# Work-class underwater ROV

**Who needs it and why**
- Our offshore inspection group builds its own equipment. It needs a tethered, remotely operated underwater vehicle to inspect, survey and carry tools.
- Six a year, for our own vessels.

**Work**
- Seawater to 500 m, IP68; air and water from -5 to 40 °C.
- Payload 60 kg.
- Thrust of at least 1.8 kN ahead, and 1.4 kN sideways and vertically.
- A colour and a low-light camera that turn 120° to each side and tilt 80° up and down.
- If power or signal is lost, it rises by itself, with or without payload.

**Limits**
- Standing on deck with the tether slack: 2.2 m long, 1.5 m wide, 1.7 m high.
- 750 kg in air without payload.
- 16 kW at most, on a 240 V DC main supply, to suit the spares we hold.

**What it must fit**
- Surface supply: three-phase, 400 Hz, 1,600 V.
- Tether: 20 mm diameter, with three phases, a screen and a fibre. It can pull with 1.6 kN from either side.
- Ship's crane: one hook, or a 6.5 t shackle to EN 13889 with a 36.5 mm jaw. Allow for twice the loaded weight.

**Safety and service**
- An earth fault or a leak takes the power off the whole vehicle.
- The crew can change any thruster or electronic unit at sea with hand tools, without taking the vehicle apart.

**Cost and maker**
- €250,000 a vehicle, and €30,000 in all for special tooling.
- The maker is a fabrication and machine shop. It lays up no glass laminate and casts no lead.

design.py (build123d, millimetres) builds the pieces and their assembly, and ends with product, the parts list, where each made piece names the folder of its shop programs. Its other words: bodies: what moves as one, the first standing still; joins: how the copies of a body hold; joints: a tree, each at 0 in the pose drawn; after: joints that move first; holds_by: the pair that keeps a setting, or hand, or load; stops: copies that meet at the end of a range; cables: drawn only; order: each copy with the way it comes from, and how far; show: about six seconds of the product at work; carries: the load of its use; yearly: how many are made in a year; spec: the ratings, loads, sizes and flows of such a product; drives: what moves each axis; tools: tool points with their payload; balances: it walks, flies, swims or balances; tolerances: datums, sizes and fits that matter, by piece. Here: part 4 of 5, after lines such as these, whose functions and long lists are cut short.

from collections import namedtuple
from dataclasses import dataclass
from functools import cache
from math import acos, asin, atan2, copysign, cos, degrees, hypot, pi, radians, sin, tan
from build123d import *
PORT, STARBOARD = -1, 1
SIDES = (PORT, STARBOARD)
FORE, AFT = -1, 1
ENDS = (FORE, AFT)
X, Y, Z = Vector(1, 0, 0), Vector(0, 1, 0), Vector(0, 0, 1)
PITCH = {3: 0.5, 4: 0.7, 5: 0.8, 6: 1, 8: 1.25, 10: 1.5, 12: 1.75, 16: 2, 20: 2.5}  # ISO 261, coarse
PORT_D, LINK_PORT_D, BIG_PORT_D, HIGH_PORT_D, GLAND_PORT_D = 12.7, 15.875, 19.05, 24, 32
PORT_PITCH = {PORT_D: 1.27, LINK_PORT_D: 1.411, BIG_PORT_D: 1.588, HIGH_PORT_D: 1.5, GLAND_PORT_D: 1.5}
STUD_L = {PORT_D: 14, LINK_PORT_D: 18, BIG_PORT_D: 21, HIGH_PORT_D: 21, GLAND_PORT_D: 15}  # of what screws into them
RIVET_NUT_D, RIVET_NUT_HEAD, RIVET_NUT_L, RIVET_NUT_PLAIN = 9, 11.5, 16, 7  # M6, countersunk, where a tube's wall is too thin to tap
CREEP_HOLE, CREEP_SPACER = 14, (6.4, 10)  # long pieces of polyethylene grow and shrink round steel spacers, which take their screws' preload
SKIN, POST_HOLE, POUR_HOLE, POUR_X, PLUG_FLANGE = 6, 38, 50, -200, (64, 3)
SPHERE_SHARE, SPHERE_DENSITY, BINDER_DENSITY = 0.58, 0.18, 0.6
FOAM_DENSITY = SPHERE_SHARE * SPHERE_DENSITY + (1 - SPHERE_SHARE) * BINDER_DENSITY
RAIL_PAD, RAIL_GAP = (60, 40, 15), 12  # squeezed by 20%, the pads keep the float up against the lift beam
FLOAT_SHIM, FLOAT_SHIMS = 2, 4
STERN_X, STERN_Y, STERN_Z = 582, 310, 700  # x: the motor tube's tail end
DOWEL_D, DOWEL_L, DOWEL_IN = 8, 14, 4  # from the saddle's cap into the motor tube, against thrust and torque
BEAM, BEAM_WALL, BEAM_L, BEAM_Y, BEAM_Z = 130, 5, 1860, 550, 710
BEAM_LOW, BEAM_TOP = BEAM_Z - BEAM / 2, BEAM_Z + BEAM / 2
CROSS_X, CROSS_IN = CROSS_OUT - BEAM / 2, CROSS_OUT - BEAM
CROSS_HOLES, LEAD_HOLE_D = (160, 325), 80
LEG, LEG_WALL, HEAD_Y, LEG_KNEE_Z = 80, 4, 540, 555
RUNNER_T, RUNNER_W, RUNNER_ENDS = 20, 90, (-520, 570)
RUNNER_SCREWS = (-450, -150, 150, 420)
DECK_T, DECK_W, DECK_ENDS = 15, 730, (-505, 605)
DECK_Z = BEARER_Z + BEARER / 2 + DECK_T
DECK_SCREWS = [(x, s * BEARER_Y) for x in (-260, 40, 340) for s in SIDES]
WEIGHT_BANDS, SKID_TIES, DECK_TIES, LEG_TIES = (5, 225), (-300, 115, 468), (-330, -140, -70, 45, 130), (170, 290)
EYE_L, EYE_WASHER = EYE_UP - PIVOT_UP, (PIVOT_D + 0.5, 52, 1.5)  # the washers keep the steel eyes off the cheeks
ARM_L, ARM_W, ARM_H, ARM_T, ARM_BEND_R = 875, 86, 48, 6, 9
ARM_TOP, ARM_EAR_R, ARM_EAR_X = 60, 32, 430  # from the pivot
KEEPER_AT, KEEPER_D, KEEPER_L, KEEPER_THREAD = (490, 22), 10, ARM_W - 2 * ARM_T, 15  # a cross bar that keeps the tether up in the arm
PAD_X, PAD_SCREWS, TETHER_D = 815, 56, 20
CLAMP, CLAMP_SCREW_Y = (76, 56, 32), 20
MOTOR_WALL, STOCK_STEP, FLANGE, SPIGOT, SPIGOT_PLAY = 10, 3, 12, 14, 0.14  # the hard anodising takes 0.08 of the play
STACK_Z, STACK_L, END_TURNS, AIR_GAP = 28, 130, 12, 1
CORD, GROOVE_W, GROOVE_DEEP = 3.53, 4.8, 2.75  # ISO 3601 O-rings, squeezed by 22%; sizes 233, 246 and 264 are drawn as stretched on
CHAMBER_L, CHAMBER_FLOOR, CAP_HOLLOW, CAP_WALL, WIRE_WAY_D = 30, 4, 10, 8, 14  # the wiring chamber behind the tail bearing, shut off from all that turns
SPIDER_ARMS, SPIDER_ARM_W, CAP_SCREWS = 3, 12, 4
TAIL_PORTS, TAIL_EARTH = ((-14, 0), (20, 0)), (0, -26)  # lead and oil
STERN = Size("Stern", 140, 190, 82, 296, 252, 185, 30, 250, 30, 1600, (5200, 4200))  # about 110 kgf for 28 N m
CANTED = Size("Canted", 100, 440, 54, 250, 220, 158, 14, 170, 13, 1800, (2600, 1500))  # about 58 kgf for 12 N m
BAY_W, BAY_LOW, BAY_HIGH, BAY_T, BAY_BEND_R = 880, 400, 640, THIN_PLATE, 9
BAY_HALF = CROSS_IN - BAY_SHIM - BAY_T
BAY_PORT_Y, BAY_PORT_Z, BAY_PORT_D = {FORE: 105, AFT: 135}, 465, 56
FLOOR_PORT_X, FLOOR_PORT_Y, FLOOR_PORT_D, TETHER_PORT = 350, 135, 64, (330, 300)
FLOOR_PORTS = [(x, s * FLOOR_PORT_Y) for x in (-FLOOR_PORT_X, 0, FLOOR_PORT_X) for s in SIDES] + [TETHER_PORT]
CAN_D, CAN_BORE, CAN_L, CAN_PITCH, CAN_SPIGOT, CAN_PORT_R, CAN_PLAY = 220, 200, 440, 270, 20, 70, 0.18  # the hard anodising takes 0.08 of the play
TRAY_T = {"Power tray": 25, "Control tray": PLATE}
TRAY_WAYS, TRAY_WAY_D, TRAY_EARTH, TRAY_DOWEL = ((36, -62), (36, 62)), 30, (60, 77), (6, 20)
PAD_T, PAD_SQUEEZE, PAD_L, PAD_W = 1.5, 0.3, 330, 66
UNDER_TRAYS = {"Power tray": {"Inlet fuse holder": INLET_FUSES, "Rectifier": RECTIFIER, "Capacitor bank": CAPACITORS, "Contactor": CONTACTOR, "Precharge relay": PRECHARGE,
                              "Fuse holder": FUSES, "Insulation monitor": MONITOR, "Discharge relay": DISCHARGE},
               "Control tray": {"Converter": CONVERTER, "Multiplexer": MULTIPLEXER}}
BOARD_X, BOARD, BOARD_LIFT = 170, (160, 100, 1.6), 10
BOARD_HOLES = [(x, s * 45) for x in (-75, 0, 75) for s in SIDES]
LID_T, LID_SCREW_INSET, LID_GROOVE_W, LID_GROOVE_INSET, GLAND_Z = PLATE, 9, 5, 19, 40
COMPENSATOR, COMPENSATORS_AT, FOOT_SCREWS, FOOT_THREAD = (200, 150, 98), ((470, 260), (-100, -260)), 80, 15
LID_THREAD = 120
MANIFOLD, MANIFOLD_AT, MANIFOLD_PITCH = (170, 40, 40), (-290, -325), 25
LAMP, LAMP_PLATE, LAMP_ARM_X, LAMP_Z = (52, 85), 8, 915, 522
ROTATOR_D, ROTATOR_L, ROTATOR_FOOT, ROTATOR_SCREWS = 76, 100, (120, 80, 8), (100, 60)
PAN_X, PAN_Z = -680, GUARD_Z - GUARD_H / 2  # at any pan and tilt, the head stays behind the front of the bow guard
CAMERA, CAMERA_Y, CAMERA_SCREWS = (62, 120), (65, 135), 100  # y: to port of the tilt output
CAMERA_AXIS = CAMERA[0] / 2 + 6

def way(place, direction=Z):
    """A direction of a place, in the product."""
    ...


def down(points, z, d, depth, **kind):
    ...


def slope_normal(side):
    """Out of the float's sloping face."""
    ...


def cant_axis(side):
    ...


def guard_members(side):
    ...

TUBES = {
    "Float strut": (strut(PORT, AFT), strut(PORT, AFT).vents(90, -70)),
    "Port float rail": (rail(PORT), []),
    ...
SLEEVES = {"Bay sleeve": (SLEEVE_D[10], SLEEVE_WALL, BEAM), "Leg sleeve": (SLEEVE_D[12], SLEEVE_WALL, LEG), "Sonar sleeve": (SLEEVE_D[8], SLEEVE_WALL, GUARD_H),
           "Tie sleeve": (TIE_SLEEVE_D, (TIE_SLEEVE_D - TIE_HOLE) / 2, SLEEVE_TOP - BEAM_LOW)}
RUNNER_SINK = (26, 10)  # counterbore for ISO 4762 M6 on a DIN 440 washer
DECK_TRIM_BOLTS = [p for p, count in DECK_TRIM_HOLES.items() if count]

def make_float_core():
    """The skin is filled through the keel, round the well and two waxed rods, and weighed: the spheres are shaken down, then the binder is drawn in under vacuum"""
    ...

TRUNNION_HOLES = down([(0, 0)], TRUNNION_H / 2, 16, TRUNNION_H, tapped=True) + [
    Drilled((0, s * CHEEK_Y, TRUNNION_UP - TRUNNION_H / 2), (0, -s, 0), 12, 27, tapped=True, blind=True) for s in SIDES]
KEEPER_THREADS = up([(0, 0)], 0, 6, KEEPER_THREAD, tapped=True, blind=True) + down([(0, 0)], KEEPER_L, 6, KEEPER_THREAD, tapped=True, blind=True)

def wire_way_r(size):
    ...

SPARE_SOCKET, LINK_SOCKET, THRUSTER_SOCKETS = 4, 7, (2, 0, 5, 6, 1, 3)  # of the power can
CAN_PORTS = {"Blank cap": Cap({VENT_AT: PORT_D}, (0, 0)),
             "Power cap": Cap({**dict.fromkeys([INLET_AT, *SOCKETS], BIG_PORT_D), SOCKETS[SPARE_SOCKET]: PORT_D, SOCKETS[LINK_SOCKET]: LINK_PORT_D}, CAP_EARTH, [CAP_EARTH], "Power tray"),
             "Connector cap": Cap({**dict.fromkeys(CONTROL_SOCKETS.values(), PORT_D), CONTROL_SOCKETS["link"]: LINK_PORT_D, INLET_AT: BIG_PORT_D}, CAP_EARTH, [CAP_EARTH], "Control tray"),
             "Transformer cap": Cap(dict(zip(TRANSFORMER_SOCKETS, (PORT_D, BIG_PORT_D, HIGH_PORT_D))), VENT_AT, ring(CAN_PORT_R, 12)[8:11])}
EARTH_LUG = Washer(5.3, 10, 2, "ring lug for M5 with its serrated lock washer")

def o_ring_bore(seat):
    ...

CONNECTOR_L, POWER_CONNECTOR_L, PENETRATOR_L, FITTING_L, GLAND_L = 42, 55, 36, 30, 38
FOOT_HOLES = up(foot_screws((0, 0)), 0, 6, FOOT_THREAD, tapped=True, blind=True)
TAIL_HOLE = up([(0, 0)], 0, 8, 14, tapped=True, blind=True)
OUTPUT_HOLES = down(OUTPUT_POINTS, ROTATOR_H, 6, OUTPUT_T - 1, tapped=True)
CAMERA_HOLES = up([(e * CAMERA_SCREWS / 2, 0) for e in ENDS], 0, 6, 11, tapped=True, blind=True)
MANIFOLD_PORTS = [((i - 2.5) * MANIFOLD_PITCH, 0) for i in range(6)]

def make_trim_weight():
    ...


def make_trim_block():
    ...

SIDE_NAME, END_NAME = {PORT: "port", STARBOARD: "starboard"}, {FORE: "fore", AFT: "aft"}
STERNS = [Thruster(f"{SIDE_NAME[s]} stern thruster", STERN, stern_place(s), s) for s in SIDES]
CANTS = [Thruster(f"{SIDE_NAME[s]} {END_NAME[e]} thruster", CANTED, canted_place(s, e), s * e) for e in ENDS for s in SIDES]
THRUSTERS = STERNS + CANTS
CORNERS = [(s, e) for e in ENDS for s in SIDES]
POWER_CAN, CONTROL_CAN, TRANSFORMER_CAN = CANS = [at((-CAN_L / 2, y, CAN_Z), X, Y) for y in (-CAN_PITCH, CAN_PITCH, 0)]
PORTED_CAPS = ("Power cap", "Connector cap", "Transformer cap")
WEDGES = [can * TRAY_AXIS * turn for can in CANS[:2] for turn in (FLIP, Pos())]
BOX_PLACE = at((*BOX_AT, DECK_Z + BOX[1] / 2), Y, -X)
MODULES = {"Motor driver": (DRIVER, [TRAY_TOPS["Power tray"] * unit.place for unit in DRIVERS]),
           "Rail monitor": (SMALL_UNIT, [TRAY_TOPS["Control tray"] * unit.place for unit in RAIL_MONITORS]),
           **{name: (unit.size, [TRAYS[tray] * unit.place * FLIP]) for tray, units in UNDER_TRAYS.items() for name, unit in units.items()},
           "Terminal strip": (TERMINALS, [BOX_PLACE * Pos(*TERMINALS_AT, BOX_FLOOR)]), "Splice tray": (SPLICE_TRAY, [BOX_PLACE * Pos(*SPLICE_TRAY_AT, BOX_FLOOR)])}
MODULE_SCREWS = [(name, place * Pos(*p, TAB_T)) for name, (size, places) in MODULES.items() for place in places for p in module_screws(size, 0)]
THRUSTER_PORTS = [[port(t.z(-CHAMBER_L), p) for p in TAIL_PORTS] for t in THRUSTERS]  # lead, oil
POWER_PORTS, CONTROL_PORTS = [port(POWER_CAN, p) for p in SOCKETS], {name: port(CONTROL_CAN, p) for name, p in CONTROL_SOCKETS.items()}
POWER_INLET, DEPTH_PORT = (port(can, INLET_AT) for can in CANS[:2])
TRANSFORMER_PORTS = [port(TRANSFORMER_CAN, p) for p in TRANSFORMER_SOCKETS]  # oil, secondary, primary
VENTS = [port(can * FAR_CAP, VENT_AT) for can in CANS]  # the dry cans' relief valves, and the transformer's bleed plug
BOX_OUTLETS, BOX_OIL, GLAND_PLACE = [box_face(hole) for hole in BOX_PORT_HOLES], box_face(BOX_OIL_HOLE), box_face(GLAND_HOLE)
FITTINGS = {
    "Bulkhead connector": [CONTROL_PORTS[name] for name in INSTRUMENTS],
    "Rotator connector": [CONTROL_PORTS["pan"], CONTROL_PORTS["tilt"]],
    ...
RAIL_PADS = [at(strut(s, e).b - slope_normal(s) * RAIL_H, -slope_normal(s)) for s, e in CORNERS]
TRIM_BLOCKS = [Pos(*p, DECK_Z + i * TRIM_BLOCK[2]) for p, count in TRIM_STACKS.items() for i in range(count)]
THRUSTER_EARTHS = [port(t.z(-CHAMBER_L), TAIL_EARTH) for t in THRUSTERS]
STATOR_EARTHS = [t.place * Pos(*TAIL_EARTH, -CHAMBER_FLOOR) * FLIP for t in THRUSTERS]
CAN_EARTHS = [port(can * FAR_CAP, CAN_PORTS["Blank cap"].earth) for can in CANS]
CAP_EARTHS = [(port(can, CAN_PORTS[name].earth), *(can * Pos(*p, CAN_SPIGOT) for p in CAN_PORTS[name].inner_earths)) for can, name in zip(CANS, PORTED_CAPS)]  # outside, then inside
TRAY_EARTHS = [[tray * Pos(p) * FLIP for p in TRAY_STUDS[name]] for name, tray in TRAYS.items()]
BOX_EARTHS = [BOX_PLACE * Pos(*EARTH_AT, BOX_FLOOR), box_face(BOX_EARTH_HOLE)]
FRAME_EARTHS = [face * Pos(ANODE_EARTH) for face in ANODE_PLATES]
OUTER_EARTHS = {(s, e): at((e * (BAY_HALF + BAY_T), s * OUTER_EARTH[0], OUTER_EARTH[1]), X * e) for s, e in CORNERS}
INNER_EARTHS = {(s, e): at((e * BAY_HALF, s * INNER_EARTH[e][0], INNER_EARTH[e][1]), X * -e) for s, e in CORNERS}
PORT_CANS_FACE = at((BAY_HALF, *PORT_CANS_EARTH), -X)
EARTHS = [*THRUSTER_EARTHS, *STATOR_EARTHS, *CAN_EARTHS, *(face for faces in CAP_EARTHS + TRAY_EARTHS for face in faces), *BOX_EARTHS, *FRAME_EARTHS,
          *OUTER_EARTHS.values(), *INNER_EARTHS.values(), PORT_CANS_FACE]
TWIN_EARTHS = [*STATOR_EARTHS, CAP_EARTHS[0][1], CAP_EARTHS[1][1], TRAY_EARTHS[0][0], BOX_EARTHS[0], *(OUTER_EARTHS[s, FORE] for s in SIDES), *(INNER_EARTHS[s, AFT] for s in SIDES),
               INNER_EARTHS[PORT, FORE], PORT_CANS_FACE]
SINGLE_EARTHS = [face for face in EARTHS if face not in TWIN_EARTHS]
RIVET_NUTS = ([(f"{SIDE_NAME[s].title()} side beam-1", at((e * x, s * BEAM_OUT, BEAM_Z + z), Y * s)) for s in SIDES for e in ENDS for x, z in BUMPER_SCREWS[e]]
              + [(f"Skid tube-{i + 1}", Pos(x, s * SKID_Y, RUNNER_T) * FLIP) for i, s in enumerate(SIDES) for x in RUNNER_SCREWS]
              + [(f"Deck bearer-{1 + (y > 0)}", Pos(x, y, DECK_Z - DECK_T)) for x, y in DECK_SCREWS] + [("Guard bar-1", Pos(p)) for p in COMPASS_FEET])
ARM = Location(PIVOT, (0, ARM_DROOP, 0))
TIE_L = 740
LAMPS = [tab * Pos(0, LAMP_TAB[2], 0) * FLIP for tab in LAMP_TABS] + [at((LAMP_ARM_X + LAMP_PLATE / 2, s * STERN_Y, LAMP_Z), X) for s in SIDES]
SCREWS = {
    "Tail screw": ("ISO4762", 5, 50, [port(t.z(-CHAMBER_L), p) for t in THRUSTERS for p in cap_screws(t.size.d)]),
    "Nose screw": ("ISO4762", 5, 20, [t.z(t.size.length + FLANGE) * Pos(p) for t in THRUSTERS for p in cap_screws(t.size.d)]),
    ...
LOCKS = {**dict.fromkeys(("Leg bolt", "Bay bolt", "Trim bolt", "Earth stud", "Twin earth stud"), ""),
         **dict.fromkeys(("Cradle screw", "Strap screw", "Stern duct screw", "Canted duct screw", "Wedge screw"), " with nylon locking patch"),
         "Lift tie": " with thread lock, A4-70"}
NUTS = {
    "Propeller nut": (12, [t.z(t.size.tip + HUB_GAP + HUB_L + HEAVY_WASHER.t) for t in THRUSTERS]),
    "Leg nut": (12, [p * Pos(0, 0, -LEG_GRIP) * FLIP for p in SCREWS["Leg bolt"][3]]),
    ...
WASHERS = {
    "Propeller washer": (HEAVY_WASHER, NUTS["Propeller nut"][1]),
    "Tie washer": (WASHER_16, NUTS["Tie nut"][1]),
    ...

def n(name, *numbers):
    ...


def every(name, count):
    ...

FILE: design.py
def share(name, each, index):
    """The copies that belong to one of several like units."""
    return n(name, *range(index * each + 1, (index + 1) * each + 1))


def xyz(vector):
    return [round(v, 5) for v in Vector(vector)]


def put(copies, direction=None, travel=60):
    step = {"put": [copies] if isinstance(copies, str) else copies}
    return step if direction is None else {**step, "from": xyz(direction), "travel": travel}


def lead_in(copies, *moves):
    return {"put": copies, "path": [xyz(move) for move in moves]}


def group(name, steps):
    return {"group": name, "steps": steps}


def fasten(*names, only=None):
    """Steps that put in the screws, nuts or washers of these names, those of one direction together."""
    steps = []
    for name in names:
        places = (SCREWS.get(name) or NUTS.get(name) or WASHERS[name])[-1]
        ways = {}
        for i, place in enumerate(places):
            if only is None or i in only:
                ways.setdefault(tuple(xyz(way(place))), []).append(f"{name}-{i + 1}")
        steps += [put(copies, direction, SCREWS[name][2] + 5 if name in SCREWS else 45) for direction, copies in ways.items()]
    return steps


def among(each, index):
    return range(index * each, (index + 1) * each)


def made(names, material, finish):
    return {name: {"folder": name.lower().replace(" ", "_").replace("-", "_"), "material": material, "finish": finish} for name in names}


def bought(name, material, finish, grams=None, **more):
    return {"bought": name, "material": material, "finish": finish, **({"grams": grams} if grams else {}), **more}


def threads(holes):
    return [{"male": False, "d": h.d, "pitch": h.pitch, "from": xyz(h.start), "to": xyz(Vector(h.start) + Vector(h.along) * h.depth)} for h in holes]


def stud(d=PORT_D):
    return [{"male": True, "d": d, "pitch": PORT_PITCH[d], "from": [0, 0, 0], "to": [0, 0, -STUD_L[d]]}]


def lid_thread(male):
    return [{"male": male, "d": LID_THREAD, "pitch": 2, "from": [0, 0, COMPENSATOR[2] - 8], "to": [0, 0, COMPENSATOR[2] - 18]}]


ALLOY, SHEET_ALLOY, STAINLESS, ACETAL = "aluminium 6061-T6", "aluminium 5052-H32", "stainless steel 316", "acetal (POM)"
BARE, STEEL, BLACK, BLACK_PLASTIC, RED_PLASTIC = "aluminium", "stainless steel", "#18181b paint", "#141416 plastic", "#c8281c plastic"
FACE_RING = "with an O-ring in a groove under its hexagon"
MATED = f"{FACE_RING}, and its plug and locking sleeve"
MOTORS = {STERN: "frameless BLDC motor 120 x 130, 240 V 5 kW 30 N m, with three Hall sensors and a winding thermistor",
          CANTED: "frameless BLDC motor 80 x 130, 240 V 2.5 kW 13 N m, with three Hall sensors and a winding thermistor"}
THRUST = "double-row angular-contact ball bearing 3205, 25 x 52 x 20.6"
FACE_SEAL = "mechanical face seal EN 12756 for a 22 shaft, silicon carbide faces, FKM bellows and cup, either way round, 12 bar, 10 m/s"
ROTATOR = "oil-filled subsea rotary actuator 24 V 12 W 14 N m, DC motor with 100:1 worm gear, potentiometer and hard stops"
LAMP_UNIT = "subsea LED lamp 48 V 50 W, with a 0 to 5 V dimming input, that turns itself down when hot"
COMPENSATOR_UNIT = "spring-loaded oil compensator 1.2 l, 0.5 bar, with relief valve and level sensor, 24 V, RS-485"
THRUSTER_WAYS = "3/4-16 UNF, 600 V, three poles of 45 A, earth and seven signal ways"

PIECES = {
    **made([*TUBES, *SLEEVES, "Port side beam", "Starboard side beam", "Cross beam", "Skid tube", "Tie plate", "Port thruster shelf", "Starboard thruster shelf",
            "Gusset", "Tie-down ear", "Leg lug", "Lamp tab", "Bow tab", "Anode plate", "Pan plate", "Lift cheek", "Trunnion", "Tether fairlead", "Arm hub", "Leg shim", "Bay shim",
            "Float shim", *TRAY_T, "Tray bracket", "Heat wedge"], ALLOY, BARE),
    **made(["Stern motor tube", "Stern tail housing", "Stern tail cap"], ALLOY, "#e6e2dc paint"),
    **made(["Canted motor tube", "Canted tail housing", "Canted tail cap", "Stern nose", "Canted nose", "Stern spider", "Canted spider", "Collar", "Collar cap",
            "Saddle plate", "Saddle post", "Saddle", "Saddle cap", "Termination box", "Box lid", "Lamp arm", "Pressure can", *CAN_PORTS], ALLOY, BLACK),
    **made(["Tether arm"], SHEET_ALLOY, BARE),
    **made(["Bay pan", "Fore bay end", "Bay end", "Yoke", "Camera plate"], SHEET_ALLOY, BLACK),
    **made(["Lift eye", "Lift pin", "Lift spool", "Pivot pin", "Stern shaft", "Canted shaft"], STAINLESS, STEEL),
    **made([f"{size.name} {hand}-hand propeller" for size in MOTORS for hand in ("right", "left")], "aluminium A356", BARE),  # heat treated to T6 at the foundry
    **made(["Stern duct", "Canted duct"], "PVC", "#9d9ba0 plastic"),
    **made(["Bow bumper", "Stern bumper", "Runner", "Deck", "Tether well"], "HDPE", BLACK_PLASTIC),
    **made(["Can cradle", "Can strap", "Arm bush"], ACETAL, BLACK_PLASTIC),
    **made(["Float skin"], "HDPE", "#f4c01c plastic"),
    **made(["Interface board"], "FR4", "green plastic"),
    "Float core": bought(f"syntactic casting resin for 500 m: {SPHERE_SHARE:.0%} macrospheres of {SPHERE_DENSITY} g/cm3, bound by a microsphere epoxy of {BINDER_DENSITY}", "resin",
                         "#e8e2d0 plastic", round(make_float_core().volume * FOAM_DENSITY / 1000, -2)),
    "Float plug": bought(f"spin-weld plug for a hole of {POUR_HOLE}", "HDPE", "#f4c01c plastic"),
    "Rail pad": bought("rubber pad {} x {} x {}, 60 Shore A".format(*RAIL_PAD), "rubber EPDM", "black rubber"),
    "Eye washer": bought("thrust washer {} x {} x {}".format(*EYE_WASHER), ACETAL, BLACK_PLASTIC),
    **{f"{size.name} {part}": bought(motor, "electrical steel", finish, grams) for size, motor in MOTORS.items()
       for part, finish, grams in zip(("stator", "rotor"), ("copper", "steel"), size.grams)},
    **{f"{name} O-ring": bought(f"ORING {o_ring_bore(seat):g}x{CORD}", "rubber NBR", "black rubber") for name, seat in (("Stern", STERN.seat), ("Canted", CANTED.seat), ("Can", CAN_BORE))},
    "Lid O-ring": bought("O-ring ISO 3601 size 274, cord 3.53", "rubber NBR", "black rubber"),
    "Thrust bearing inner ring": bought(THRUST, "bearing steel 100Cr6", "steel", 75),
    "Thrust bearing outer ring": bought(THRUST, "bearing steel 100Cr6", "steel", 105),
    "Tail bearing inner ring": {"bought": "BEARING 6002"},
    "Tail bearing outer ring": {"bought": "BEARING 6002"},
    "Bearing preload spring": bought("bearing preload wave spring for a 32 bore, 3.8 free, 89 N at 2", "spring steel", "blackened steel", flexible=True),
    "Shaft circlip": bought("circlip DIN 471 25 x 1.2", "spring steel", "blackened steel", flexible=True),
    "Bore circlip": bought("circlip DIN 472 52 x 2", "spring steel", "blackened steel", flexible=True),
    "Shaft seal": bought(FACE_SEAL, "rubber FKM", "black rubber", 14),
    "Shaft seal head": bought(FACE_SEAL, "rubber FKM", "black rubber", 36),
    "Rotor key": bought("parallel key DIN 6885 A 8 x 7 x 50", STAINLESS, STEEL),
    "Propeller key": bought("parallel key DIN 6885 A 6 x 6 x 32", STAINLESS, STEEL),
    "Saddle dowel": bought(f"ISO2338 {DOWEL_D}x{DOWEL_L}", STAINLESS, STEEL),
    "Tray dowel": bought("ISO2338 {}x{}".format(*TRAY_DOWEL), STAINLESS, STEEL),
    "Tether keeper": bought(f"round spacer {KEEPER_D} x {KEEPER_L}, tapped M6 at both ends", STAINLESS, STEEL, threads=threads(KEEPER_THREADS)),
    **{name: bought(f"keyed wet-mate bulkhead connector 1/2-20 UNF, {ways} ways, 600 V 5 A, {MATED}", STAINLESS, RED_PLASTIC, 70, threads=stud())
       for name, ways in (("Bulkhead connector", "eight"), ("Rotator connector", "six"), ("Lamp connector", "four"))},
    "Link connector": bought(f"keyed wet-mate bulkhead connector 5/8-18 UNF, shell 27, twelve ways, 600 V 5 A, {MATED}", STAINLESS, RED_PLASTIC, 130, threads=stud(LINK_PORT_D)),
    "Thruster connector": bought(f"keyed dry-mate bulkhead connector {THRUSTER_WAYS}, {MATED}", STAINLESS, BLACK_PLASTIC, 220, threads=stud(BIG_PORT_D)),
    "Thruster penetrator": bought(f"penetrator with a moulded lead, {THRUSTER_WAYS}, {FACE_RING}", STAINLESS, BLACK_PLASTIC, 140, threads=stud(BIG_PORT_D)),
    "Power connector": bought(f"keyed dry-mate bulkhead connector 3/4-16 UNF, shell 32, three poles and earth, 600 V 70 A, {MATED}", STAINLESS, RED_PLASTIC, 220, threads=stud(BIG_PORT_D)),
    "Primary connector": bought(f"keyed dry-mate bulkhead connector M24 x 1.5, shell 38, three poles and earth, 3 kV 20 A, {MATED}", STAINLESS, RED_PLASTIC, 320, threads=stud(HIGH_PORT_D)),
    "Fibre connector": bought(f"keyed dry-mate optical bulkhead connector 1/2-20 UNF, {MATED}", STAINLESS, STEEL, 90, threads=stud()),
    "Port plug": bought(f"face-sealing blanking plug 1/2-20 UNF, {FACE_RING}", STAINLESS, STEEL, threads=stud()),
    "Relief valve": bought(f"subsea pressure relief valve 1/2-20 UNF, opens outward at 0.7 bar, with vacuum test port, {FACE_RING}", STAINLESS, STEEL, 45, threads=stud()),
    "Depth sensor": bought(f"screw-in pressure sensor 3/4-16 UNF, 60 bar, 24 V 0.5 W, RS-485, {FACE_RING}", STAINLESS, STEEL, 160, threads=stud(BIG_PORT_D)),
    "Oil fitting": bought(f"face-sealing hose fitting 1/2-20 UNF, {FACE_RING}", STAINLESS, STEEL, 35, threads=stud()),
    "Tether gland": bought(f"cable gland M32 x 1.5 for 15 to 21, IP68 at 5 bar, {FACE_RING}", STAINLESS, STEEL, 170, threads=stud(GLAND_PORT_D)),
    "Motor driver": bought("BLDC servo driver 400 V, 25 A steady and 35 A for 10 s, with its own 40 A input fuse, Hall and thermistor inputs, RS-485", ALLOY, BLACK, 320),
    "Rectifier": bought("three-phase bridge rectifier 800 V 110 A", "plastic", BLACK_PLASTIC, 270),
    "Capacitor bank": bought("DC link filter 5700 uF 400 V with choke and bleed resistor", ALLOY, "#27407c paint", 1900),
    "Contactor": bought("sealed DC contactor 450 V 150 A, coil 24 V, with mirror contact", "plastic", BLACK_PLASTIC, 430),
    "Precharge relay": bought("DC precharge relay 450 V 15 A, coil 24 V, with a 22 ohm 25 W resistor", "plastic", BLACK_PLASTIC, 110),
    "Discharge relay": bought("DC discharge relay 450 V, normally closed, coil 180 V AC, with a 100 ohm 25 W resistor for 250 J", "plastic", BLACK_PLASTIC, 110),
    "Insulation monitor": bought("insulation monitor for floating AC and DC to 300 V, with leak input and a trip contact that is closed while all is well, RS-485", "plastic", "#b9bcc2 plastic", 60),
    "Rail monitor": bought("insulation monitor for floating DC to 60 V, fed by 24 V and earthed by both its fixing tabs, with a trip contact that is closed while all is well", "plastic", "#b9bcc2 plastic", 60),
    "Inlet fuse holder": bought("three-pole fuse holder 500 V with fast 80 A fuses", "plastic", BLACK_PLASTIC, 220),
    "Fuse holder": bought("fuse holder 500 V DC with an 80 A and a 4 A fuse", "plastic", BLACK_PLASTIC, 90),
    "Thermal pad": bought(f"self-adhesive thermal gap pad 6 W/m K, {PAD_T} thick, with a slip film", "silicone", "#8a8f98 rubber", 100),
    "Heading unit": bought("subsea heading and attitude sensor 24 V 2 W, RS-485", ACETAL, BLACK_PLASTIC, 350),
    "Converter": bought("isolated DC-DC converter 240 V to 48 V 400 W and 24 V 150 W, fused, with a remote input that switches on the 48 V", ALLOY, BARE, 1100),
    "Multiplexer": bought("fibre-optic multiplexer 24 V 8 W, two video and eight isolated serial channels, and a contact channel", ALLOY, BARE, 420),
    "Terminal strip": bought("terminal strip, 4 ways, 2 kV 40 A", "PA6", "#b9bcc2 plastic", 140),
    "Splice tray": bought("fibre splice tray for oil, with splice holder and slack coil", "PA6", "#27407c plastic", 40),
    "Transformer": bought("three-phase toroidal transformer 400 Hz 1600 V to 180 V 20 kVA with earthed screen, for oil", "electrical steel", "copper", 38000),
    "Floor grommet": bought(f"grommet for a hole of {FLOOR_PORT_D} in {BAY_T} mm", "rubber EPDM", "black rubber"),
    "End grommet": bought(f"grommet for a hole of {BAY_PORT_D} in {BAY_T} mm", "rubber EPDM", "black rubber"),
    "Beam grommet": bought(f"grommet for a hole of {LEAD_HOLE_D} in {BEAM_WALL} mm", "rubber EPDM", "black rubber"),
    "Rivet nut": bought("countersunk blind rivet nut M6, 9 x 16", STAINLESS, STEEL,
                        threads=threads(down([(0, 0)], -RIVET_NUT_PLAIN, 6, RIVET_NUT_L - RIVET_NUT_PLAIN))),
    "Leak probe": bought("self-adhesive leak probe with a sponge tip", "plastic", "#27407c plastic", 3),
    "Board spacer": bought(f"spacer 3.2 x 6 x {BOARD_LIFT}", ALLOY, BARE),
    **{f"{name} spacer": bought(f"spacer {CREEP_SPACER[0]} x {CREEP_SPACER[1]} x {length}", STAINLESS, STEEL) for name, length in (("Runner", RUNNER_T - RUNNER_SINK[1]), ("Deck", DECK_T))},
    "Compensator": bought(COMPENSATOR_UNIT, ACETAL, BLACK_PLASTIC, 2600, threads=threads(FOOT_HOLES) + lid_thread(False)),
    "Compensator lid": bought(COMPENSATOR_UNIT, ALLOY, "#dcdad6 paint", 380, threads=lid_thread(True)),
    "Oil manifold": bought("six-way oil manifold with quick couplings", ALLOY, "#c8281c paint", 750, threads=threads(FOOT_HOLES)),
    "Altimeter": bought("subsea altimeter 500 kHz, 0.3 to 50 m, 24 V 2 W, RS-485 in and out", ACETAL, BLACK_PLASTIC, 600, threads=threads(FOOT_HOLES)),
    "Sonar": bought("imaging sonar head 100 m, 24 V 6 W", ALLOY, BLACK, 1000, threads=threads(TAIL_HOLE)),
    "Lamp": bought(LAMP_UNIT, ALLOY, BLACK, 300, threads=threads(TAIL_HOLE)),
    "Lamp lens": bought(LAMP_UNIT, "glass", "#d8d8dc plastic", 40),  # frosted glass
    "Rotator case": bought(ROTATOR, ALLOY, BLACK, 1300),
    "Rotator output": bought(ROTATOR, STAINLESS, STEEL, 280, threads=threads(OUTPUT_HOLES)),
    "Colour camera": bought("subsea colour zoom camera 24 V 5 W", ALLOY, BLACK, 650, threads=threads(CAMERA_HOLES)),
    "Low-light camera": bought("subsea low-light camera 24 V 3 W", ALLOY, BLACK, 600, threads=threads(CAMERA_HOLES)),
    "Pad eye": bought("oblong pad eye 86 x 56", STAINLESS, STEEL),
    "Anode": bought("bolt-on zinc anode 200 x 60 x 22", "zinc", "zinc"),
    # the shop casts no lead, so the trim weights come cast to size
    **{name: bought(f"epoxy-coated lead ballast {form}", "lead", "#6f6f78 paint", round(shape.volume * 11.34 / 1000, -2))
       for name, form, shape in (("Trim weight", "ingot", make_trim_weight()), ("Trim block", "block", make_trim_block()))},
    "Weight band": bought("coated stainless band clamp 10 wide", STAINLESS, BLACK_PLASTIC, 30, flexible=True),
    **{name: bought("cable tie 10 wide", "PA6", BLACK_PLASTIC, 6, flexible=True) for name in ("Runner tie", "Deck tie", "Leg tie")},
    **{name: bought(f"{standard} M{d}x{length}" + LOCKS.get(name, " with thread lock"), STAINLESS, STEEL) for name, (standard, d, length, _) in SCREWS.items()},
    **{name: bought(f"ISO7040 M{d}", STAINLESS, STEEL) for name, (d, _) in NUTS.items()},
    **{name: bought(kind.name, STAINLESS, STEEL) for name, (kind, _) in WASHERS.items()},
}

PIECES["Trunnion"]["threads"] = threads(TRUNNION_HOLES)
PIECES["Strap screw"]["threads"] = [{"male": True, "d": 10, "pitch": PITCH[10], "from": [0, 0, -4], "to": [0, 0, -SCREWS["Strap screw"][2]]}]

SIDE_BEAM = {PORT: "Port side beam-1", STARBOARD: "Starboard side beam-1"}
RAIL = {PORT: "Port float rail-1", STARBOARD: "Starboard float rail-1"}
SHELF = {PORT: "Port thruster shelf-1", STARBOARD: "Starboard thruster shelf-1"}
BAY_END = {FORE: "Fore bay end-1", AFT: "Bay end-1"}


def of(name, which):
    """The port or fore copy of a pair is the first."""
    return f"{name}-{(which + 3) // 2}"


def leg_copy(side, end, head=""):
    return of(f"Fore leg{head}", side) if end == FORE else f"{SIDE_NAME[side].title()} aft leg{head}-1"


def cross_copy(end):
    return f"{END_NAME[end].title()} deck cross tube-1"


def own(t, name, each=1):
    """A thruster's copies of a piece that has its size."""
    return share(f"{t.size.name} {name}", each, [u for u in THRUSTERS if u.size == t.size].index(t))


def common(t, name):
    return [f"{name}-{THRUSTERS.index(t) + 1}"]


def propeller(t):
    number = [u for u in THRUSTERS if (u.size, u.hand) == (t.size, t.hand)].index(t) + 1
    return [f"{t.size.name} {'right' if t.hand > 0 else 'left'}-hand propeller-{number}"]


# All welds are TIG fillet and butt welds with 5356 filler, made in a jig that holds the bolt holes in line. Threads beside
# a weld are chased afterwards, and all cut edges are broken by hand; neither has a step of its own
WELDS = [(SIDE_BEAM[s], other) for s in SIDES for other in (*every("Cross beam", 2), "Bow bar-1", SHELF[s], of("Gusset", s), of("Guard head", s), of("Lamp arm", s),
                                                         *share("Tie-down ear", 2, SIDES.index(s)))]
WELDS += [pair for s in SIDES for pair in ((SHELF[s], "Cross beam-2"), (of("Gusset", s), "Cross beam-1"), (of("Guard head", s), of("Guard leg", s)), (of("Guard leg", s), "Guard bar-1"),
                                           (of("Lamp tab", s), "Bow bar-1"), (f"Lamp tab-{3 + SIDES.index(s)}", "Guard bar-1"))]
WELDS += [(of(name, e), of("Cross beam", e)) for e in ENDS for name in ("Saddle plate", "Tie plate")] + [("Pan plate-1", "Guard bar-1"), ("Sonar sleeve-1", "Guard bar-1")]
WELDS += [("Bay pan-1", BAY_END[e]) for e in ENDS] + [("Arm hub-1", "Tether arm-1"), ("Anode plate-1", "Stringer-1"), ("Anode plate-2", cross_copy(FORE))]
WELDS += [pair for e in ENDS for pair in ((of("Saddle post", e), of("Saddle plate", e)), (of("Bow tab", e), "Bow bar-1"))]

for k, (s, e) in enumerate(CORNERS):
    WELDS += [(of("Stringer", s), of("Cross beam", e)), (f"Float strut-{k + 1}", of("Stringer", s)), (f"Float strut-{k + 1}", RAIL[s]),
              *[(lug, SIDE_BEAM[s]) for lug in share("Leg lug", 2, k)], (leg_copy(s, e), of("Skid tube", s)), (leg_copy(s, e), leg_copy(s, e, " head")),
              (leg_copy(s, e), cross_copy(e)), (of("Deck bearer", s), cross_copy(e)), (f"Saddle-{k + 1}", of("Saddle post" if s == PORT else "Saddle plate", e)),
              *[(sleeve, of("Cross beam", e)) for sleeve in share("Bay sleeve", 2, k)], *[(sleeve, leg_copy(s, e, " head")) for sleeve in share("Leg sleeve", 2, k)]]

JOINS = [[a, b, "weld"] for a, b in WELDS] + [[bush, "Arm hub-1", "press"] for bush in every("Arm bush", 2)]
JOINS += [[piece, "Float skin-1", "weld"] for piece in ("Tether well-1", "Float plug-1")]  # by hot gas and by spinning
JOINS += [[f"Leak probe-{i + 1}", f"{PORTED_CAPS[i]}-1", "glue"] for i in (0, 1)] + [[f"Rail pad-{k + 1}", RAIL[s], "glue"] for k, (s, _) in enumerate(CORNERS)]
JOINS += [[pad, wedge, "glue"] for pad, wedge in zip(every("Thermal pad", len(WEDGES)), every("Heat wedge", len(WEDGES)))]
JOINS += [[f"Tray dowel-{i + 1}", f"{PORTED_CAPS[i]}-1", "press"] for i in (0, 1)]
JOINS += [[f"Rivet nut-{i + 1}", copy, "crimp"] for i, (copy, _) in enumerate(RIVET_NUTS)]
for t in THRUSTERS:  # the motor's parts are bonded with retaining compound
    JOINS += [[*own(t, "stator"), *own(t, "motor tube"), "glue"], [*own(t, "rotor"), *own(t, "shaft"), "glue"],
              [*common(t, "Shaft seal"), *own(t, "nose"), "press"], [*common(t, "Shaft seal head"), *own(t, "shaft"), "press"],
              [*common(t, "Tail bearing inner ring"), *own(t, "shaft"), "press"], [*common(t, "Thrust bearing inner ring"), *own(t, "shaft"), "press"],
              [*common(t, "Rotor key"), *own(t, "shaft"), "press"], [*common(t, "Propeller key"), *own(t, "shaft"), "press"]]  # keys are a light drive fit
JOINS += [[*own(t, "motor tube"), f"{half}-{i + 1}", "clamp"] for i, t in enumerate(STERNS) for half in ("Collar", "Collar cap")]
JOINS += [[*own(t, "motor tube"), f"{half}-{i + 1}", "clamp"] for i, t in enumerate(CANTS) for half in ("Saddle", "Saddle cap")]
JOINS += [[f"Saddle dowel-{i + 1}", f"Saddle cap-{i + 1}", "press"] for i in range(len(CANTS))]
JOINS += [[can, cradle, "clamp"] for can in every("Pressure can", 3) for cradle in every("Can cradle", 2) + every("Can strap", 2)]
JOINS += [[band, other, "clamp"] for i in (0, 1) for band in share("Weight band", 2, i) for other in (f"Trim weight-{i + 1}", f"Runner-{i + 1}")]
JOINS += [[tie, f"Runner-{i + 1}", "tie"] for i in (0, 1) for tie in share("Runner tie", len(SKID_TIES), i)]
JOINS += [[tie, "Deck-1", "tie"] for tie in every("Deck tie", len(DECK_TIES))] + [[tie, "Fore leg-1", "tie"] for tie in every("Leg tie", len(LEG_TIES))]

BODIES = {"frame": [],
          **{f"{t.joint} rotor": own(t, "shaft") + own(t, "rotor") + propeller(t) + [c for name in (
              "Thrust bearing inner ring", "Tail bearing inner ring", "Shaft circlip", "Shaft seal head", "Rotor key", "Propeller key", "Hub washer", "Propeller washer", "Propeller nut")
              for c in common(t, name)] for t in THRUSTERS},
          "lift eye": [*every("Lift eye", 2), "Lift pin-1", "Lift spool-1", "Lift pin washer-1", "Lift pin nut-1"],
          "tether arm": ["Tether arm-1", "Arm hub-1", "Tether fairlead-1", "Pad eye-1", "Tether keeper-1", *every("Arm bush", 2), *every("Pad eye screw", 4), *every("Keeper screw", 2)],
          "yoke": ["Rotator output-1", "Yoke-1", "Rotator case-2", *share("Output screw", 4, 0), *share("Rotator screw", 4, 1)],
          "cameras": ["Rotator output-2", "Camera plate-1", "Colour camera-1", "Low-light camera-1", *share("Output screw", 4, 1), *every("Camera screw", 4)]}


def screw_in(*places):
    """The connectors, fittings and plugs of ports that face one way."""
    return put([f"{name}-{i + 1}" for name, own_places in FITTINGS.items() for i, p in enumerate(own_places) if p in places], way(places[0]), 30)


def earth(*faces):
    single, twin = ([i for i, face in enumerate(kind) if face in faces] for kind in (SINGLE_EARTHS, TWIN_EARTHS))
    return [*fasten("Earth lug", "Earth stud", only=single), *[step for first in (len(SINGLE_EARTHS), len(EARTHS)) for step in fasten("Earth lug", only=[first + i for i in twin])],
            *fasten("Twin earth stud", only=twin)]


def rivet_nuts(*tubes):
    """Set once the welding is done."""
    return [put([f"Rivet nut-{i + 1}" for i, (copy, _) in enumerate(RIVET_NUTS) if copy == name], way(dict(RIVET_NUTS)[name]), 20) for name in tubes]


def thruster_steps(t):
    """The tail cap stands off on its wires while they are joined in the chamber; the shaft seal goes in just before the propeller, from outside."""
    i, out = THRUSTERS.index(t), way(t.place)
    side, reach = way(t.place, X), t.size.tip + 120
    cap_ring, tail_ring, nose_ring = own(t, "O-ring", 3)
    duct_screws = fasten(f"{t.size.name} duct screw", only=among(SPIDER_ARMS, i - 2 * (t.size == CANTED)))
    return [
        group(f"{t.joint} shaft", [put(own(t, "shaft")), put(common(t, "Thrust bearing inner ring") + common(t, "Thrust bearing outer ring"), out, 140),
                                   put(common(t, "Shaft circlip"), out, 120)]),
        group(f"{t.joint} tube", [put(own(t, "motor tube")), put(own(t, "stator"), -out, 190)]),
        group(f"{t.joint} tail", [put(own(t, "tail housing")), put(tail_ring, out, 20), put(common(t, "Bearing preload spring"), out, 20), *earth(STATOR_EARTHS[i])]),
        group(f"{t.joint} cap", [put(own(t, "tail cap")), put(cap_ring, out, 20), screw_in(*THRUSTER_PORTS[i]), *earth(THRUSTER_EARTHS[i])]),
        group(t.joint, [
            put(own(t, "nose")), put(f"@{t.joint} shaft", -out, 200), put(common(t, "Bore circlip"), -out, reach), put(nose_ring, -out, reach),
            put(common(t, "Rotor key"), side, 20), put(own(t, "rotor"), -out, 170), put(common(t, "Tail bearing inner ring") + common(t, "Tail bearing outer ring"), -out, 20),
            put(f"@{t.joint} tube", -out, t.size.length + 20), *fasten("Nose screw", only=among(CAP_SCREWS, i)),
            put(f"@{t.joint} tail", -out, 30), put(f"@{t.joint} cap", -out, 30), *fasten("Tail screw", only=among(CAP_SCREWS, i)),
            put(own(t, "spider"), out, 100), *fasten("Spider screw", only=among(SPIDER_ARMS, i)),
            put(common(t, "Shaft seal") + common(t, "Shaft seal head"), out, 120), put(common(t, "Hub washer"), out, 90),
            put(common(t, "Propeller key"), side, 15), put(propeller(t), out, 90),
            *fasten("Propeller washer", "Propeller nut", only=[i]), put(own(t, "duct"), out, 150), *duct_screws])]


def saddle_steps(k):
    """Each canted thruster goes in and out by itself, with the float in place."""
    (side, end), t = CORNERS[k], CANTS[k]
    aside = [X * end * 70, slope_normal(side) * 260] if side == STARBOARD else [X * end * 2 * DOWEL_IN, cant_axis(side) * -200]  # under the bow bar
    return [put(f"@{t.joint}", cant_axis(side), 600), group(f"{t.joint} clamp", [put(f"Saddle cap-{k + 1}"), put(f"Saddle dowel-{k + 1}", X * end, 20)]),
            lead_in([f"@{t.joint} clamp"], *aside * (end == FORE), X * end * 400), *fasten("Saddle screw", only=among(4, k))]


def wedge_steps(i):
    """From the can's open end, where the pads are seen to bear. The same screws are slackened before a tray is drawn."""
    return [*[group(f"wedge {k + 1}", [put(f"Heat wedge-{k + 1}"), put(f"Thermal pad-{k + 1}", way(WEDGES[k], Y), 20)]) for k in among(2, i)],
            put([f"@wedge {k + 1}" for k in among(2, i)], way(CANS[i]), CAN_L), *fasten("Wedge washer", "Wedge screw", only=among(2, i))]


def can_steps(i, name, contents, wedges=()):
    """A can is built on its ported cap, and the tube slides clear over what that carries."""
    inward = way(CANS[i])
    first, second = share("Can O-ring", 2, 2 * i), share("Can O-ring", 2, 2 * i + 1)
    return [group(f"{name} blank end", [put(f"Blank cap-{i + 1}"), put(second[1], -inward, 20), put(second[0], -inward, 30), screw_in(VENTS[i]), *earth(CAN_EARTHS[i])]),
            group(name, [put(f"{PORTED_CAPS[i]}-1"), put(first[1], inward, 20), put(first[0], inward, 30), *earth(*CAP_EARTHS[i]), *contents, put(f"Pressure can-{i + 1}", inward, CAN_L + 10),
                         *wedges, put(f"@{name} blank end", inward, 40), *fasten("Can screw", only=among(2 * CAP_SCREWS, i))])]


def module_steps(names, direction, travel=30):
    return [put([copy for name in names for copy in every(name, len(MODULES[name][1]))], direction, travel),
            *fasten("Module screw", only=[i for i, (name, _) in enumerate(MODULE_SCREWS) if name in names])]


def tray_steps(i, name):
    return [group(name, [put(f"{name}-1"), put(f"Tray bracket-{i + 1}", Z), *fasten("Tray screw", only=among(2, i)), *earth(*TRAY_EARTHS[i])]),
            put([f"Leak probe-{i + 1}", f"Tray dowel-{i + 1}"], way(CANS[i])), put(f"@{name}", way(CANS[i])), *fasten("Bracket screw", only=among(2, i)), *module_steps(UNDER_TRAYS[name], -Z)]


ORDER = [
    group("guard", [put("Guard bar-1"), *[put(of("Guard leg", s), way(guard_members(s)[0].place)) for s in SIDES], put(every("Guard head", 2), Z),
                    put("Pan plate-1", -Z), put("Sonar sleeve-1", Z), put(n("Lamp tab", 3, 4), X)]),
    *[group(f"{END_NAME[e]} cross beam", [put(of("Cross beam", e)), put(of("Tie plate", e), -Z), put(of("Saddle plate", e), X * e),
                                          put(of("Saddle post", e), X * e), put(share("Saddle", 2, i), X * e), put(share("Bay sleeve", 4, i), X * -e, BEAM + 5)]) for i, e in enumerate(ENDS)],
    group("main frame", [
        put("Port side beam-1"), put(["@fore cross beam", "@aft cross beam", "Bow bar-1"], Y), put("Starboard side beam-1", Y), put(every("Stringer", 2), Z, 150),
        put(every("Float strut", 4), Z), *[put(RAIL[s], -slope_normal(s)) for s in SIDES], put([*SHELF.values(), *every("Gusset", 2), *every("Tie-down ear", 4)], Z),
        put(n("Lamp tab", 1, 2) + every("Bow tab", 2), X, 30), put(every("Lamp arm", 2), X), put(every("Leg lug", 8), -Z), put("@guard", -Z), put("Anode plate-1", Y),
        *rivet_nuts(*SIDE_BEAM.values(), "Guard bar-1"), put(n("Beam grommet", 1, 2, 4), -X, 15), put("Beam grommet-3", X, 15),
        put("Anode-3", Y), lead_in(share("Anode screw", 2, 2), Y * 200, Z * 700), *earth(FRAME_EARTHS[0]), *[put(f"Rail pad-{k + 1}", way(pad)) for k, pad in enumerate(RAIL_PADS)]]),
    group("skid", [
        put("Fore deck cross tube-1"), put(every("Deck bearer", 2), X), put("Aft deck cross tube-1", X), put("Anode plate-2", -X),
        *[put([leg_copy(s, e) for e in ENDS], Y * s) for s in SIDES], put(every("Skid tube", 2), -Z), put([leg_copy(s, e, " head") for s, e in CORNERS], Z),
        *[put(share("Leg sleeve", 2, k), Y * s, LEG + 5) for k, (s, _) in enumerate(CORNERS)], *rivet_nuts(*every("Skid tube", 2), *every("Deck bearer", 2)),
        put("Anode-4", -X), *fasten("Anode screw", only=among(2, 3)), *earth(FRAME_EARTHS[1])]),
    put("@skid"), put(every("Runner", 2), -Z), put(every("Runner spacer", 2 * len(RUNNER_SCREWS)), -Z, 30), *fasten("Runner washer", "Runner screw"),
    {"put": every("Runner tie", 2 * len(SKID_TIES)), "in_place": "tied"}, put(every("Trim weight", 2), Z, 70),
    {"put": every("Weight band", 4) + every("Leg tie", len(LEG_TIES)), "in_place": "tied"},
    group("termination box", [put("Termination box-1"), *module_steps(["Terminal strip", "Splice tray"], Y, 90), *earth(*BOX_EARTHS),
                              put("Tether gland-1", way(GLAND_PLACE), 25), screw_in(*BOX_OUTLETS), screw_in(BOX_OIL)]),
    group("deck", [put("Deck-1"), put(["@termination box", "Oil manifold-1", "Altimeter-1"], Z), *[put([f"Compensator-{i}", f"Compensator lid-{i}"], Z) for i in (1, 2)],
                   *fasten("Deck unit washer", "Deck unit screw"), *fasten("Trim washer", only=among(len(DECK_TRIM_BOLTS), 0)), *fasten("Trim bolt"),
                   *[put(block, Z, 150) for block in every("Trim block", len(TRIM_BLOCKS))], *fasten("Trim washer", only=among(len(DECK_TRIM_BOLTS), 1)), *fasten("Trim nut")]),
    put("@deck", Z, 500), put(every("Deck spacer", len(DECK_SCREWS)), Z, 30), *fasten("Deck washer", "Deck screw"), {"put": every("Deck tie", len(DECK_TIES)), "in_place": "tied"},

    *can_steps(0, "power can", [screw_in(*POWER_PORTS, POWER_INLET), *tray_steps(0, "Power tray"), *module_steps(["Motor driver"], Z)], wedge_steps(0)),
    *can_steps(1, "control can", [screw_in(*CONTROL_PORTS.values(), DEPTH_PORT), *tray_steps(1, "Control tray"), *module_steps(["Rail monitor"], Z),
                                  put(every("Board spacer", len(BOARD_HOLES)), Z), put("Interface board-1", Z), *fasten("Board screw")], wedge_steps(1)),
    *can_steps(2, "transformer can", [screw_in(*TRANSFORMER_PORTS), put("Transformer-1", X), *fasten("Transformer screw")]),
    group("bay", [put("Bay pan-1"), *[put(BAY_END[e], X * e) for e in ENDS], put(every("Floor grommet", len(FLOOR_PORTS)), -Z, 15),
                  *[put(share("End grommet", 2, i), X * e, 15) for i, e in enumerate(ENDS)], *earth(*OUTER_EARTHS.values(), *INNER_EARTHS.values(), PORT_CANS_FACE),
                  put(n("Can cradle", 1, 2), Z, 260), *fasten("Cradle screw"), put(["@power can", "@control can", "@transformer can"], Z, 260), put(every("Can strap", 2), Z, 130),
                  *fasten("Strap screw"), *[put(of("Anode", e), X * e) for e in ENDS], *fasten("Anode screw", only=among(4, 0))]),
    group("loaded frame", [put("@main frame"), put("@bay", -Z, 360), put(every("Bay shim", 4), Z, 100), *fasten("Bay bolt"),
                           *[lead_in(share("Bay nut", 2, k), X * -e * 60, Y * -s * 150, Z * 400) for k, (s, e) in enumerate(CORNERS)]]),
    put("@loaded frame", Z, 300), put(every("Leg shim", 8), X, 100), *fasten("Leg bolt"),
    *[lead_in(share("Leg nut", 2, k), Y * -s * (200 if e == AFT else 40), X * e * 700) for k, (s, e) in enumerate(CORNERS)],

    *[step for t in THRUSTERS for step in thruster_steps(t)],
    *[step for i, t in enumerate(STERNS) for step in (
        group(f"{t.joint} in its collar", [put(f"@{t.joint}"), put(f"Collar-{i + 1}", Z, 100), put(f"Collar cap-{i + 1}", -Z, 100), *fasten("Collar screw", only=among(4, i))]),
        put(f"@{t.joint} in its collar", X, 550))],
    *fasten("Shelf screw"),

    *[put(every(name, 2), X * e, 200) for name, e in (("Bow bumper", FORE), ("Stern bumper", AFT))], *fasten("Bumper screw"),
    *[put([f"Lamp-{i + 1}", f"Lamp lens-{i + 1}"], way(lamp)) for i, lamp in enumerate(LAMPS)],
    lead_in(n("Lamp screw", 1, 2), X * 22, Z * -120, X * -300), *fasten("Lamp screw", only=range(2, len(LAMPS))),
    put(["Sonar-1", "Heading unit-1"], Z), *fasten("Sonar screw", "Heading unit screw"),

    group("float", [put("Float skin-1"), put("Tether well-1", Z, 450), {"put": ["Float core-1"], "in_place": "poured"}, put("Float plug-1", -Z, 20)]),
    put(every("Tie sleeve", 2), Z, BEAM + 5), put("@float", Z, 450), *[put(share("Float shim", 2, i), Z, 30) for i in range(FLOAT_SHIMS)],
    group("tether arm", [put("Tether arm-1"), put("Arm hub-1", Y, ARM_W + 5), *[put(of("Arm bush", s), Y * s, 30) for s in SIDES],
                         put("Tether fairlead-1", -way(ARM)), put("Pad eye-1", way(ARM)), *fasten("Pad eye screw"), put("Tether keeper-1", -way(ARM)), *fasten("Keeper screw")]),
    group("lift beam", [put("Lift cheek-1"), put(["Eye washer-1", *every("Trunnion", 2)], Y), put("Lift eye-1", Y), put(["@tether arm", "Lift spool-1"], Y),
                        *[put(f"{name}-2", Y) for name in ("Lift eye", "Eye washer", "Lift cheek")], put("Pivot pin-1", -Y, 205), put("Lift pin-1", -Y, 170),
                        *fasten("Trunnion bolt", "Pivot washer", "Pivot nut", "Lift pin washer", "Lift pin nut"), put(every("Lift tie", 2), -Z, 70)]),
    put("@lift beam", Z, TIE_L),
    *[lead_in([of(name, e)], Z * -280, X * -e * 200, Y * -900) for name in ("Tie washer", "Tie nut") for e in ENDS],
    *[step for k in (1, 0, 3, 2) for step in saddle_steps(k)],

    group("tilt unit", [put(["Rotator case-2", "Rotator output-2"]), put("Camera plate-1", -Y), *fasten("Output screw", only=among(4, 1)),
                        put(["Colour camera-1", "Low-light camera-1"], Z), *fasten("Camera screw")]),
    group("camera head", [put(["Rotator case-1", "Rotator output-1"]), put("Yoke-1", Z), *fasten("Output screw", only=among(4, 0)), put("@tilt unit", -Y),
                          *fasten("Rotator screw", only=among(4, 1))]),
    lead_in(["@camera head"], Z * 60, X * -400), *[lead_in(n("Rotator screw", 1 + k, 3 + k), Z * 70, Y * s * 40, X * -400) for k, s in enumerate(SIDES)],
    # The tether is threaded through arm, float and bay, and terminated from the starboard side; then the box is shut and filled
    put("Lid O-ring-1", Y), put("Box lid-1", Y, 300), *fasten("Lid washer", "Lid screw"),
]

# Supply rails and their loads; all but the tether's outside
#   1600 V, 400 Hz, three-phase, 7 A: surface unit -> tether -> terminal strip -> transformer.
#     The surface unit holds this rail's breaker and earth-fault trip, and a contactor that the latching stop button or the trip loop opens.
#   Trip loop, closed while all is well: multiplexer's contact channel -> board -> both rail monitors' contacts -> board -> link lead -> insulation monitor's contact -> link lead -> a switch on the board.
#     An earth fault on the 180, 240, 48 or 24 V rail, a leak in either can, a welded contactor, a cut link lead or a dark fibre opens it, and the whole vehicle goes dead.
#     The surface unit's start button bridges it for 5 s.
#   180 V three-phase, 60 A, on 10 mm2: transformer -> three 80 A fuses -> rectifier -> capacitor bank. It floats with the DC rail, so the one monitor watches both.
#     It also holds the discharge relay open; when it fails, 100 ohm take the bank under 30 V in 1.3 s.
#   240 V DC, 70 A, on 10 mm2: capacitor bank -> 80 A fuse -> contactor -> six drivers, each with its own 40 A fuse -> one lead to each thruster,
#     with three 4 mm2 phases, earth, and the Hall and thermistor wires, on 45 A poles. A driver gives 35 A for 10 s, and less when its winding is hot.
#     The precharge relay lies across the contactor, and fills the drivers through 22 ohm with 12 A at most. The board closes the contactor once they report
#     99% of the rail, and reads its mirror contact.
#     Full ahead takes 11 kW and full heave 10 kW; together they are held to 15.2 kW. 3 A more go by a 4 A fuse and the link lead to the converter.
#   48 V DC, 7 A: converter -> six lamps, in two chains of 4.2 and 2.1 A. It is off until the board switches it on, and the board dims each chain.
#   24 V DC, 4 A: converter -> multiplexer with the depth sensor, and interface board. The board feeds each camera, the sonar, the heading unit, and the altimeter
#     with the level sensors, from a limited and fused port of its own. Behind another fuse it drives the pan and tilt motors and the coils of relay and contactor,
#     which it holds only while telemetry arrives, and reads the potentiometers and the control can's leak probe.
#   Data: tether's fibre -> splice tray -> telemetry lead -> multiplexer. Each camera and each outside sensor lead has an isolated channel of its own there.
#     One more is the thrusters' RS-485: to the board, and by the link lead from driver to driver and on to the insulation monitor.
#   Ways in use. Link, 12: both poles of 240 V, earth, 24 V and its return, data pair, two coils, mirror contact, trip loop out and back.
#     Camera, 6 of 8: 24 V, video and their returns, data pair for the zoom; the other instruments use four of the same pins. Pan or tilt, 5 of 6: motor and potentiometer.
#     Lamps, 4: 48 V, dimming and their returns.
#   Earth: tether's screen -> termination box -> earth cores of the leads -> each ported cap, tray, transformer core and stator.
#     Outside, bonds join box, caps, thrusters, bay, main frame and skid to each other and to the anodes, on studs that hold nothing else.
#   Oil, 0.5 bar over the sea: fore compensator -> manifold -> thrusters; aft compensator -> termination box and transformer can.
#     It is filled under vacuum, and carries the heat of the transformer to its can. The oil, 10 kg, is not drawn
#   Leads and hoses are tied to the frame every 200 mm; those ties are not drawn
TETHER, POWER_LEAD, LEAD, THIN_LEAD, HOSE = (TETHER_D, "#e6d27a rubber"), (16, "black rubber"), (12, "black rubber"), (8, "black rubber"), (8, "#6b5a22 plastic")
BUS, WIRE, FIBRE, EARTH, EARTH_CORE = (5, "#b03020 plastic"), (3, "#b03020 plastic"), (2, "#d06a1c plastic"), (4, "green yellow plastic"), (3, "green yellow plastic")
OVER_CANS, UNDER_BAY, UNDER_BEAMS, CABLE_BEND = BAY_HIGH + 18, BAY_LOW - 50, BEAM_LOW - 6, 3.6  # bend: in diameters
Corner = namedtuple("Corner", "point body radius", defaults=("frame", None))


def cable(kind, *corners):
    """A cable along straights between rounded corners. A bend that leads on to another body ends on that body."""
    corners = [c if isinstance(c, Corner) else Corner(c) for c in corners]
    points = [Vector(c.point) for c in corners]
    ways = [(b - a).normalized() for a, b in zip(points, points[1:])]
    through = [(corners[0].body, points[0], ways[0])]
    for (_, body, radius), point, following, before, after in zip(corners[1:], points[1:], corners[2:], ways, ways[1:]):
        half, radius = radians(before.get_angle(after)) / 2, radius or CABLE_BEND * kind[0]
        if half > 0.05:
            through.append((body, point - before * radius * tan(half), before))
            if half > 0.4:
                through.append((body, point + (after - before).normalized() * radius * (1 / cos(half) - 1), (before + after).normalized()))
            body, point = following.body, point + after * radius * tan(half)
        through.append((body, point, after))
    return led(kind, *through, (corners[-1].body, points[-1], ways[-1]))


def led(kind, *through):
    """A cable through points, each with its body and its heading."""
    return {"d": kind[0], "finish": kind[1], "through": [[body, [round(v, 2) for v in point], [round(v, 3) for v in heading]] for body, point, heading in through]}


def spot(place, x=0, y=0, z=0):
    return (place * Pos(x, y, z)).position


def plug(place, straight=45, length=CONNECTOR_L):
    """The end of a connector or fitting, and the first corner beyond it."""
    return [spot(place, z=length), spot(place, z=length + straight)]


def power_plug(place, straight=50):
    return plug(place, straight, POWER_CONNECTOR_L)


def barb(place, straight=32):
    return plug(place, straight, FITTING_L)


def lug(face, straight=20):
    """The head of an earth stud, and the first corner beyond it."""
    return plug(face, straight, EARTH_LUG.t * (1 + (face in TWIN_EARTHS)) + SCREWS["Earth stud"][1])


def back(points):
    return points[::-1]


def on_arm(point, radius=None):
    return Corner(point, "tether arm", radius)


# The tether lies in a service loop over the cans, and stands free in the float's well. Its way to the fairlead is the same length, within 20 mm, with the arm down or up
TETHER_WAY, TETHER_BEND, LOOP_Z, LOOP_Y, LOOP_X, SHEATH_END = ARM_TOP - ARM_T - CLAMP[2] / 2, 200, 730, 330, -345, -110
TETHER_IN = [spot(BOX_PLACE, SHEATH_END, 0, GLAND_Z), Corner((FLOOR_PORT_X, *tuple(GLAND_PLACE.position)[1:]), radius=TETHER_BEND), Corner((FLOOR_PORT_X, LOOP_Y, LOOP_Z), radius=TETHER_BEND),
             *[Corner((LOOP_X, y, LOOP_Z), radius=LOOP_Y / 2 - 1) for y in (LOOP_Y, 0)], Corner((60, 0, LOOP_Z), radius=TETHER_BEND), Corner(spot(ARM, -58, 0, TETHER_WAY), radius=250)]
TETHER_OUT = [Vector(x, 0, z) for x, z in ((1040, 1325), (1062, 1190), (1115, 1050), (1235, 940), (1380, 845), (1600, 770), (1950, 690))]
GRIP_LAY, GRIP_R, GRIP_SLEEVE, TETHER_TIE = 110, TETHER_D / 2 + 3, (32, "black rubber"), (23, "black rubber")


def round_tether(kind, straight, start, length):
    """A sleeve or a tie on one of the tether's straights."""
    along = (straight[1] - straight[0]).normalized()
    return cable(kind, *(on_arm(straight[0] + along * s) for s in (start, start + length)))


def grip_strand(hand):
    """One strand of the braided grip, laid round the tether."""
    points, run = [], 0
    for a, b in zip(TETHER_OUT[1:], TETHER_OUT[2:-1]):
        along, steps = (b - a).normalized(), round(4 * (b - a).length / GRIP_LAY)
        for i in range(steps + (b == TETHER_OUT[-2])):
            turn = hand * radians(90) * (run + i)
            out, round_it = (Y * cos(turn + k) + along.cross(Y) * sin(turn + k) for k in (0, radians(90)))
            points.append(("tether arm", a + (b - a) * i / steps + out * GRIP_R, (along * GRIP_LAY + round_it * hand * 2 * pi * GRIP_R).normalized()))
        run += steps
    return led((6, "black rubber"), *points)


def stern_lead(i, *between):
    """From the power can over the cans, into the cross beam."""
    first, last = power_plug(POWER_PORTS[THRUSTER_SOCKETS[i]]), spot(THRUSTER_PORTS[i][0], z=PENETRATOR_L)
    return cable(LEAD, *first, (first[1].X, between[0][1], STERN_Z), *[(x, y, STERN_Z) for x, y in between], last)


def canted_lead(i, straights, *between):
    """From a canted thruster's tail through the bay's end plate, to the power can."""
    side, end = CORNERS[i]
    through_plate = [(end * x, -side * BAY_PORT_Y[end], BAY_PORT_Z) for x in (CROSS_IN + 60, straights[0])]
    return cable(LEAD, *power_plug(THRUSTER_PORTS[2 + i][0], 60), *through_plate, *between, *back(power_plug(POWER_PORTS[THRUSTER_SOCKETS[2 + i]], straights[1])))


def oil_hose(i):
    x, y = MANIFOLD_AT[0] + MANIFOLD_PORTS[(3, 2, 1, 0, 5, 4)[i]][0], MANIFOLD_AT[1]
    level = UNDER_BAY + (10, 24, -22, -10, -16, -4)[i]
    rise = [(x, y, DECK_Z + MANIFOLD[2] + FITTING_L), (x, y, level)]
    if i < 2:
        lane = SIDES[i] * (FLOOR_PORT_Y + 18)
        return cable(HOSE, *rise, *[(FLOOR_PORT_X - 14, lane, z) for z in (level, BAY_LOW + 50)], *back(barb(THRUSTER_PORTS[i][1], 170)))
    last = barb(THRUSTER_PORTS[i][1], 55 if i == 3 else 32)
    if i < 4:  # over the camera head
        aside = last[1] + way(THRUSTERS[i].place, -Y) * 60
        return cable(HOSE, *rise, *[(-450, aside.Y, z) for z in (level, aside.Z)], aside, *back(last))
    return cable(HOSE, *rise, *[(x, -FLOOR_PORT_Y + 10, level)] * (i == 4), (last[1].X, last[1].Y, level), *back(last))


def lamp_entry(i, outward):
    point = spot(LAMPS[i], z=22) + outward * (LAMP[0] / 2 - 6)
    return [point, point + outward * 45]


def bond(start, end, *corners, straights=(20, 20)):
    return cable(EARTH, *lug(start, straights[0]), *corners, *back(lug(end, straights[1])))


def stern_lamp_way(side, outward, y, rise=52):
    """From a stern lamp round its arm, and forward under the side beam's inner edge."""
    entry = lamp_entry(4 + SIDES.index(side), outward.normalized())
    return [*entry, *[(x, side * y, LAMP_Z + rise) for x in (LAMP_ARM_X + 30, LAMP_ARM_X - 60)], (740, side * y, UNDER_BEAMS)]


def head_lead(name, k, *on_head):
    """One of three leads that leave by the starboard hatch, and come down on the pan axis in a free arc that takes the twist."""
    slant, across = Vector(-1, -1, 0).normalized(), Vector(1, -1, 0).normalized() * 8.5 * k
    return led(THIN_LEAD, ("frame", plug(CONTROL_PORTS[name])[0], -X), ("frame", (-BAY_HALF - BAY_T, CAN_PITCH - 8.5 * k, LOOM_Z), -X),
               *[("frame", Vector(PAN_X + d, d, LOOM_Z) + across, slant) for d in (215, 50)], ("yoke", Vector(PAN_X, 0, LOOM_Z - 70) + across, -Z), *on_head)


def camera_lead(name, k, camera, y, reach):
    """Tied to the tilt unit, it hangs behind the cameras in a loop that is 100 mm longer than either end of the tilt needs."""
    rear, slant = spot(camera, CAMERA[1] / 2, 0, CAMERA_AXIS), (X - Z).normalized()
    tie = Vector(PAN_X, y, rear.Z) + (X + Z).normalized() * (ROTATOR_D + THIN_LEAD[0]) / 2
    return head_lead(name, k, ("yoke", tie, slant), ("yoke", (PAN_X + reach, (rear.Y + y) / 2, rear.Z), -Y), ("cameras", rear, -X))


def compensator_side(i, outward, z=40):
    point = Vector(*COMPENSATORS_AT[i], DECK_Z + z) + outward * (COMPENSATOR[0] / 2 - z / 4)
    return [point, point + outward * 40]


def compensator_top(i, z):
    return [(*COMPENSATORS_AT[i], DECK_Z + COMPENSATOR[2] + 18), (*COMPENSATORS_AT[i], z)]


def inside(place, *points, kind=WIRE):
    return cable(kind, *(spot(place, *p) for p in points))


def thruster_wires(t):
    """The lead's cores lie in a loop in the chamber, and pass the housing's floor well outside the rotor; so does the stator's earth."""
    r, entry, (x, y) = wire_way_r(t.size) + 3, STUD_L[BIG_PORT_D] - FLANGE - CHAMBER_L, TAIL_EARTH
    lead, winding = TAIL_PORTS[0][0], STACK_Z - END_TURNS
    return [inside(t.place, (lead, 0, entry), (lead, 0, -9), (lead + 34, 0, -9), (lead + 34, 23, -11), (-r, 23, -13), (-r, 0, -15), (-r, 0, winding)),
            inside(t.place, (lead, -3.5, entry), (lead, -3.5, -9), (lead - 2, y, -9), (x - 4, y, -9), kind=EARTH_CORE),
            inside(t.place, (x + 4, y, -9), (r - 2, y + 4, -13), (r, 0, -15), (r, 0, winding), kind=EARTH_CORE)]
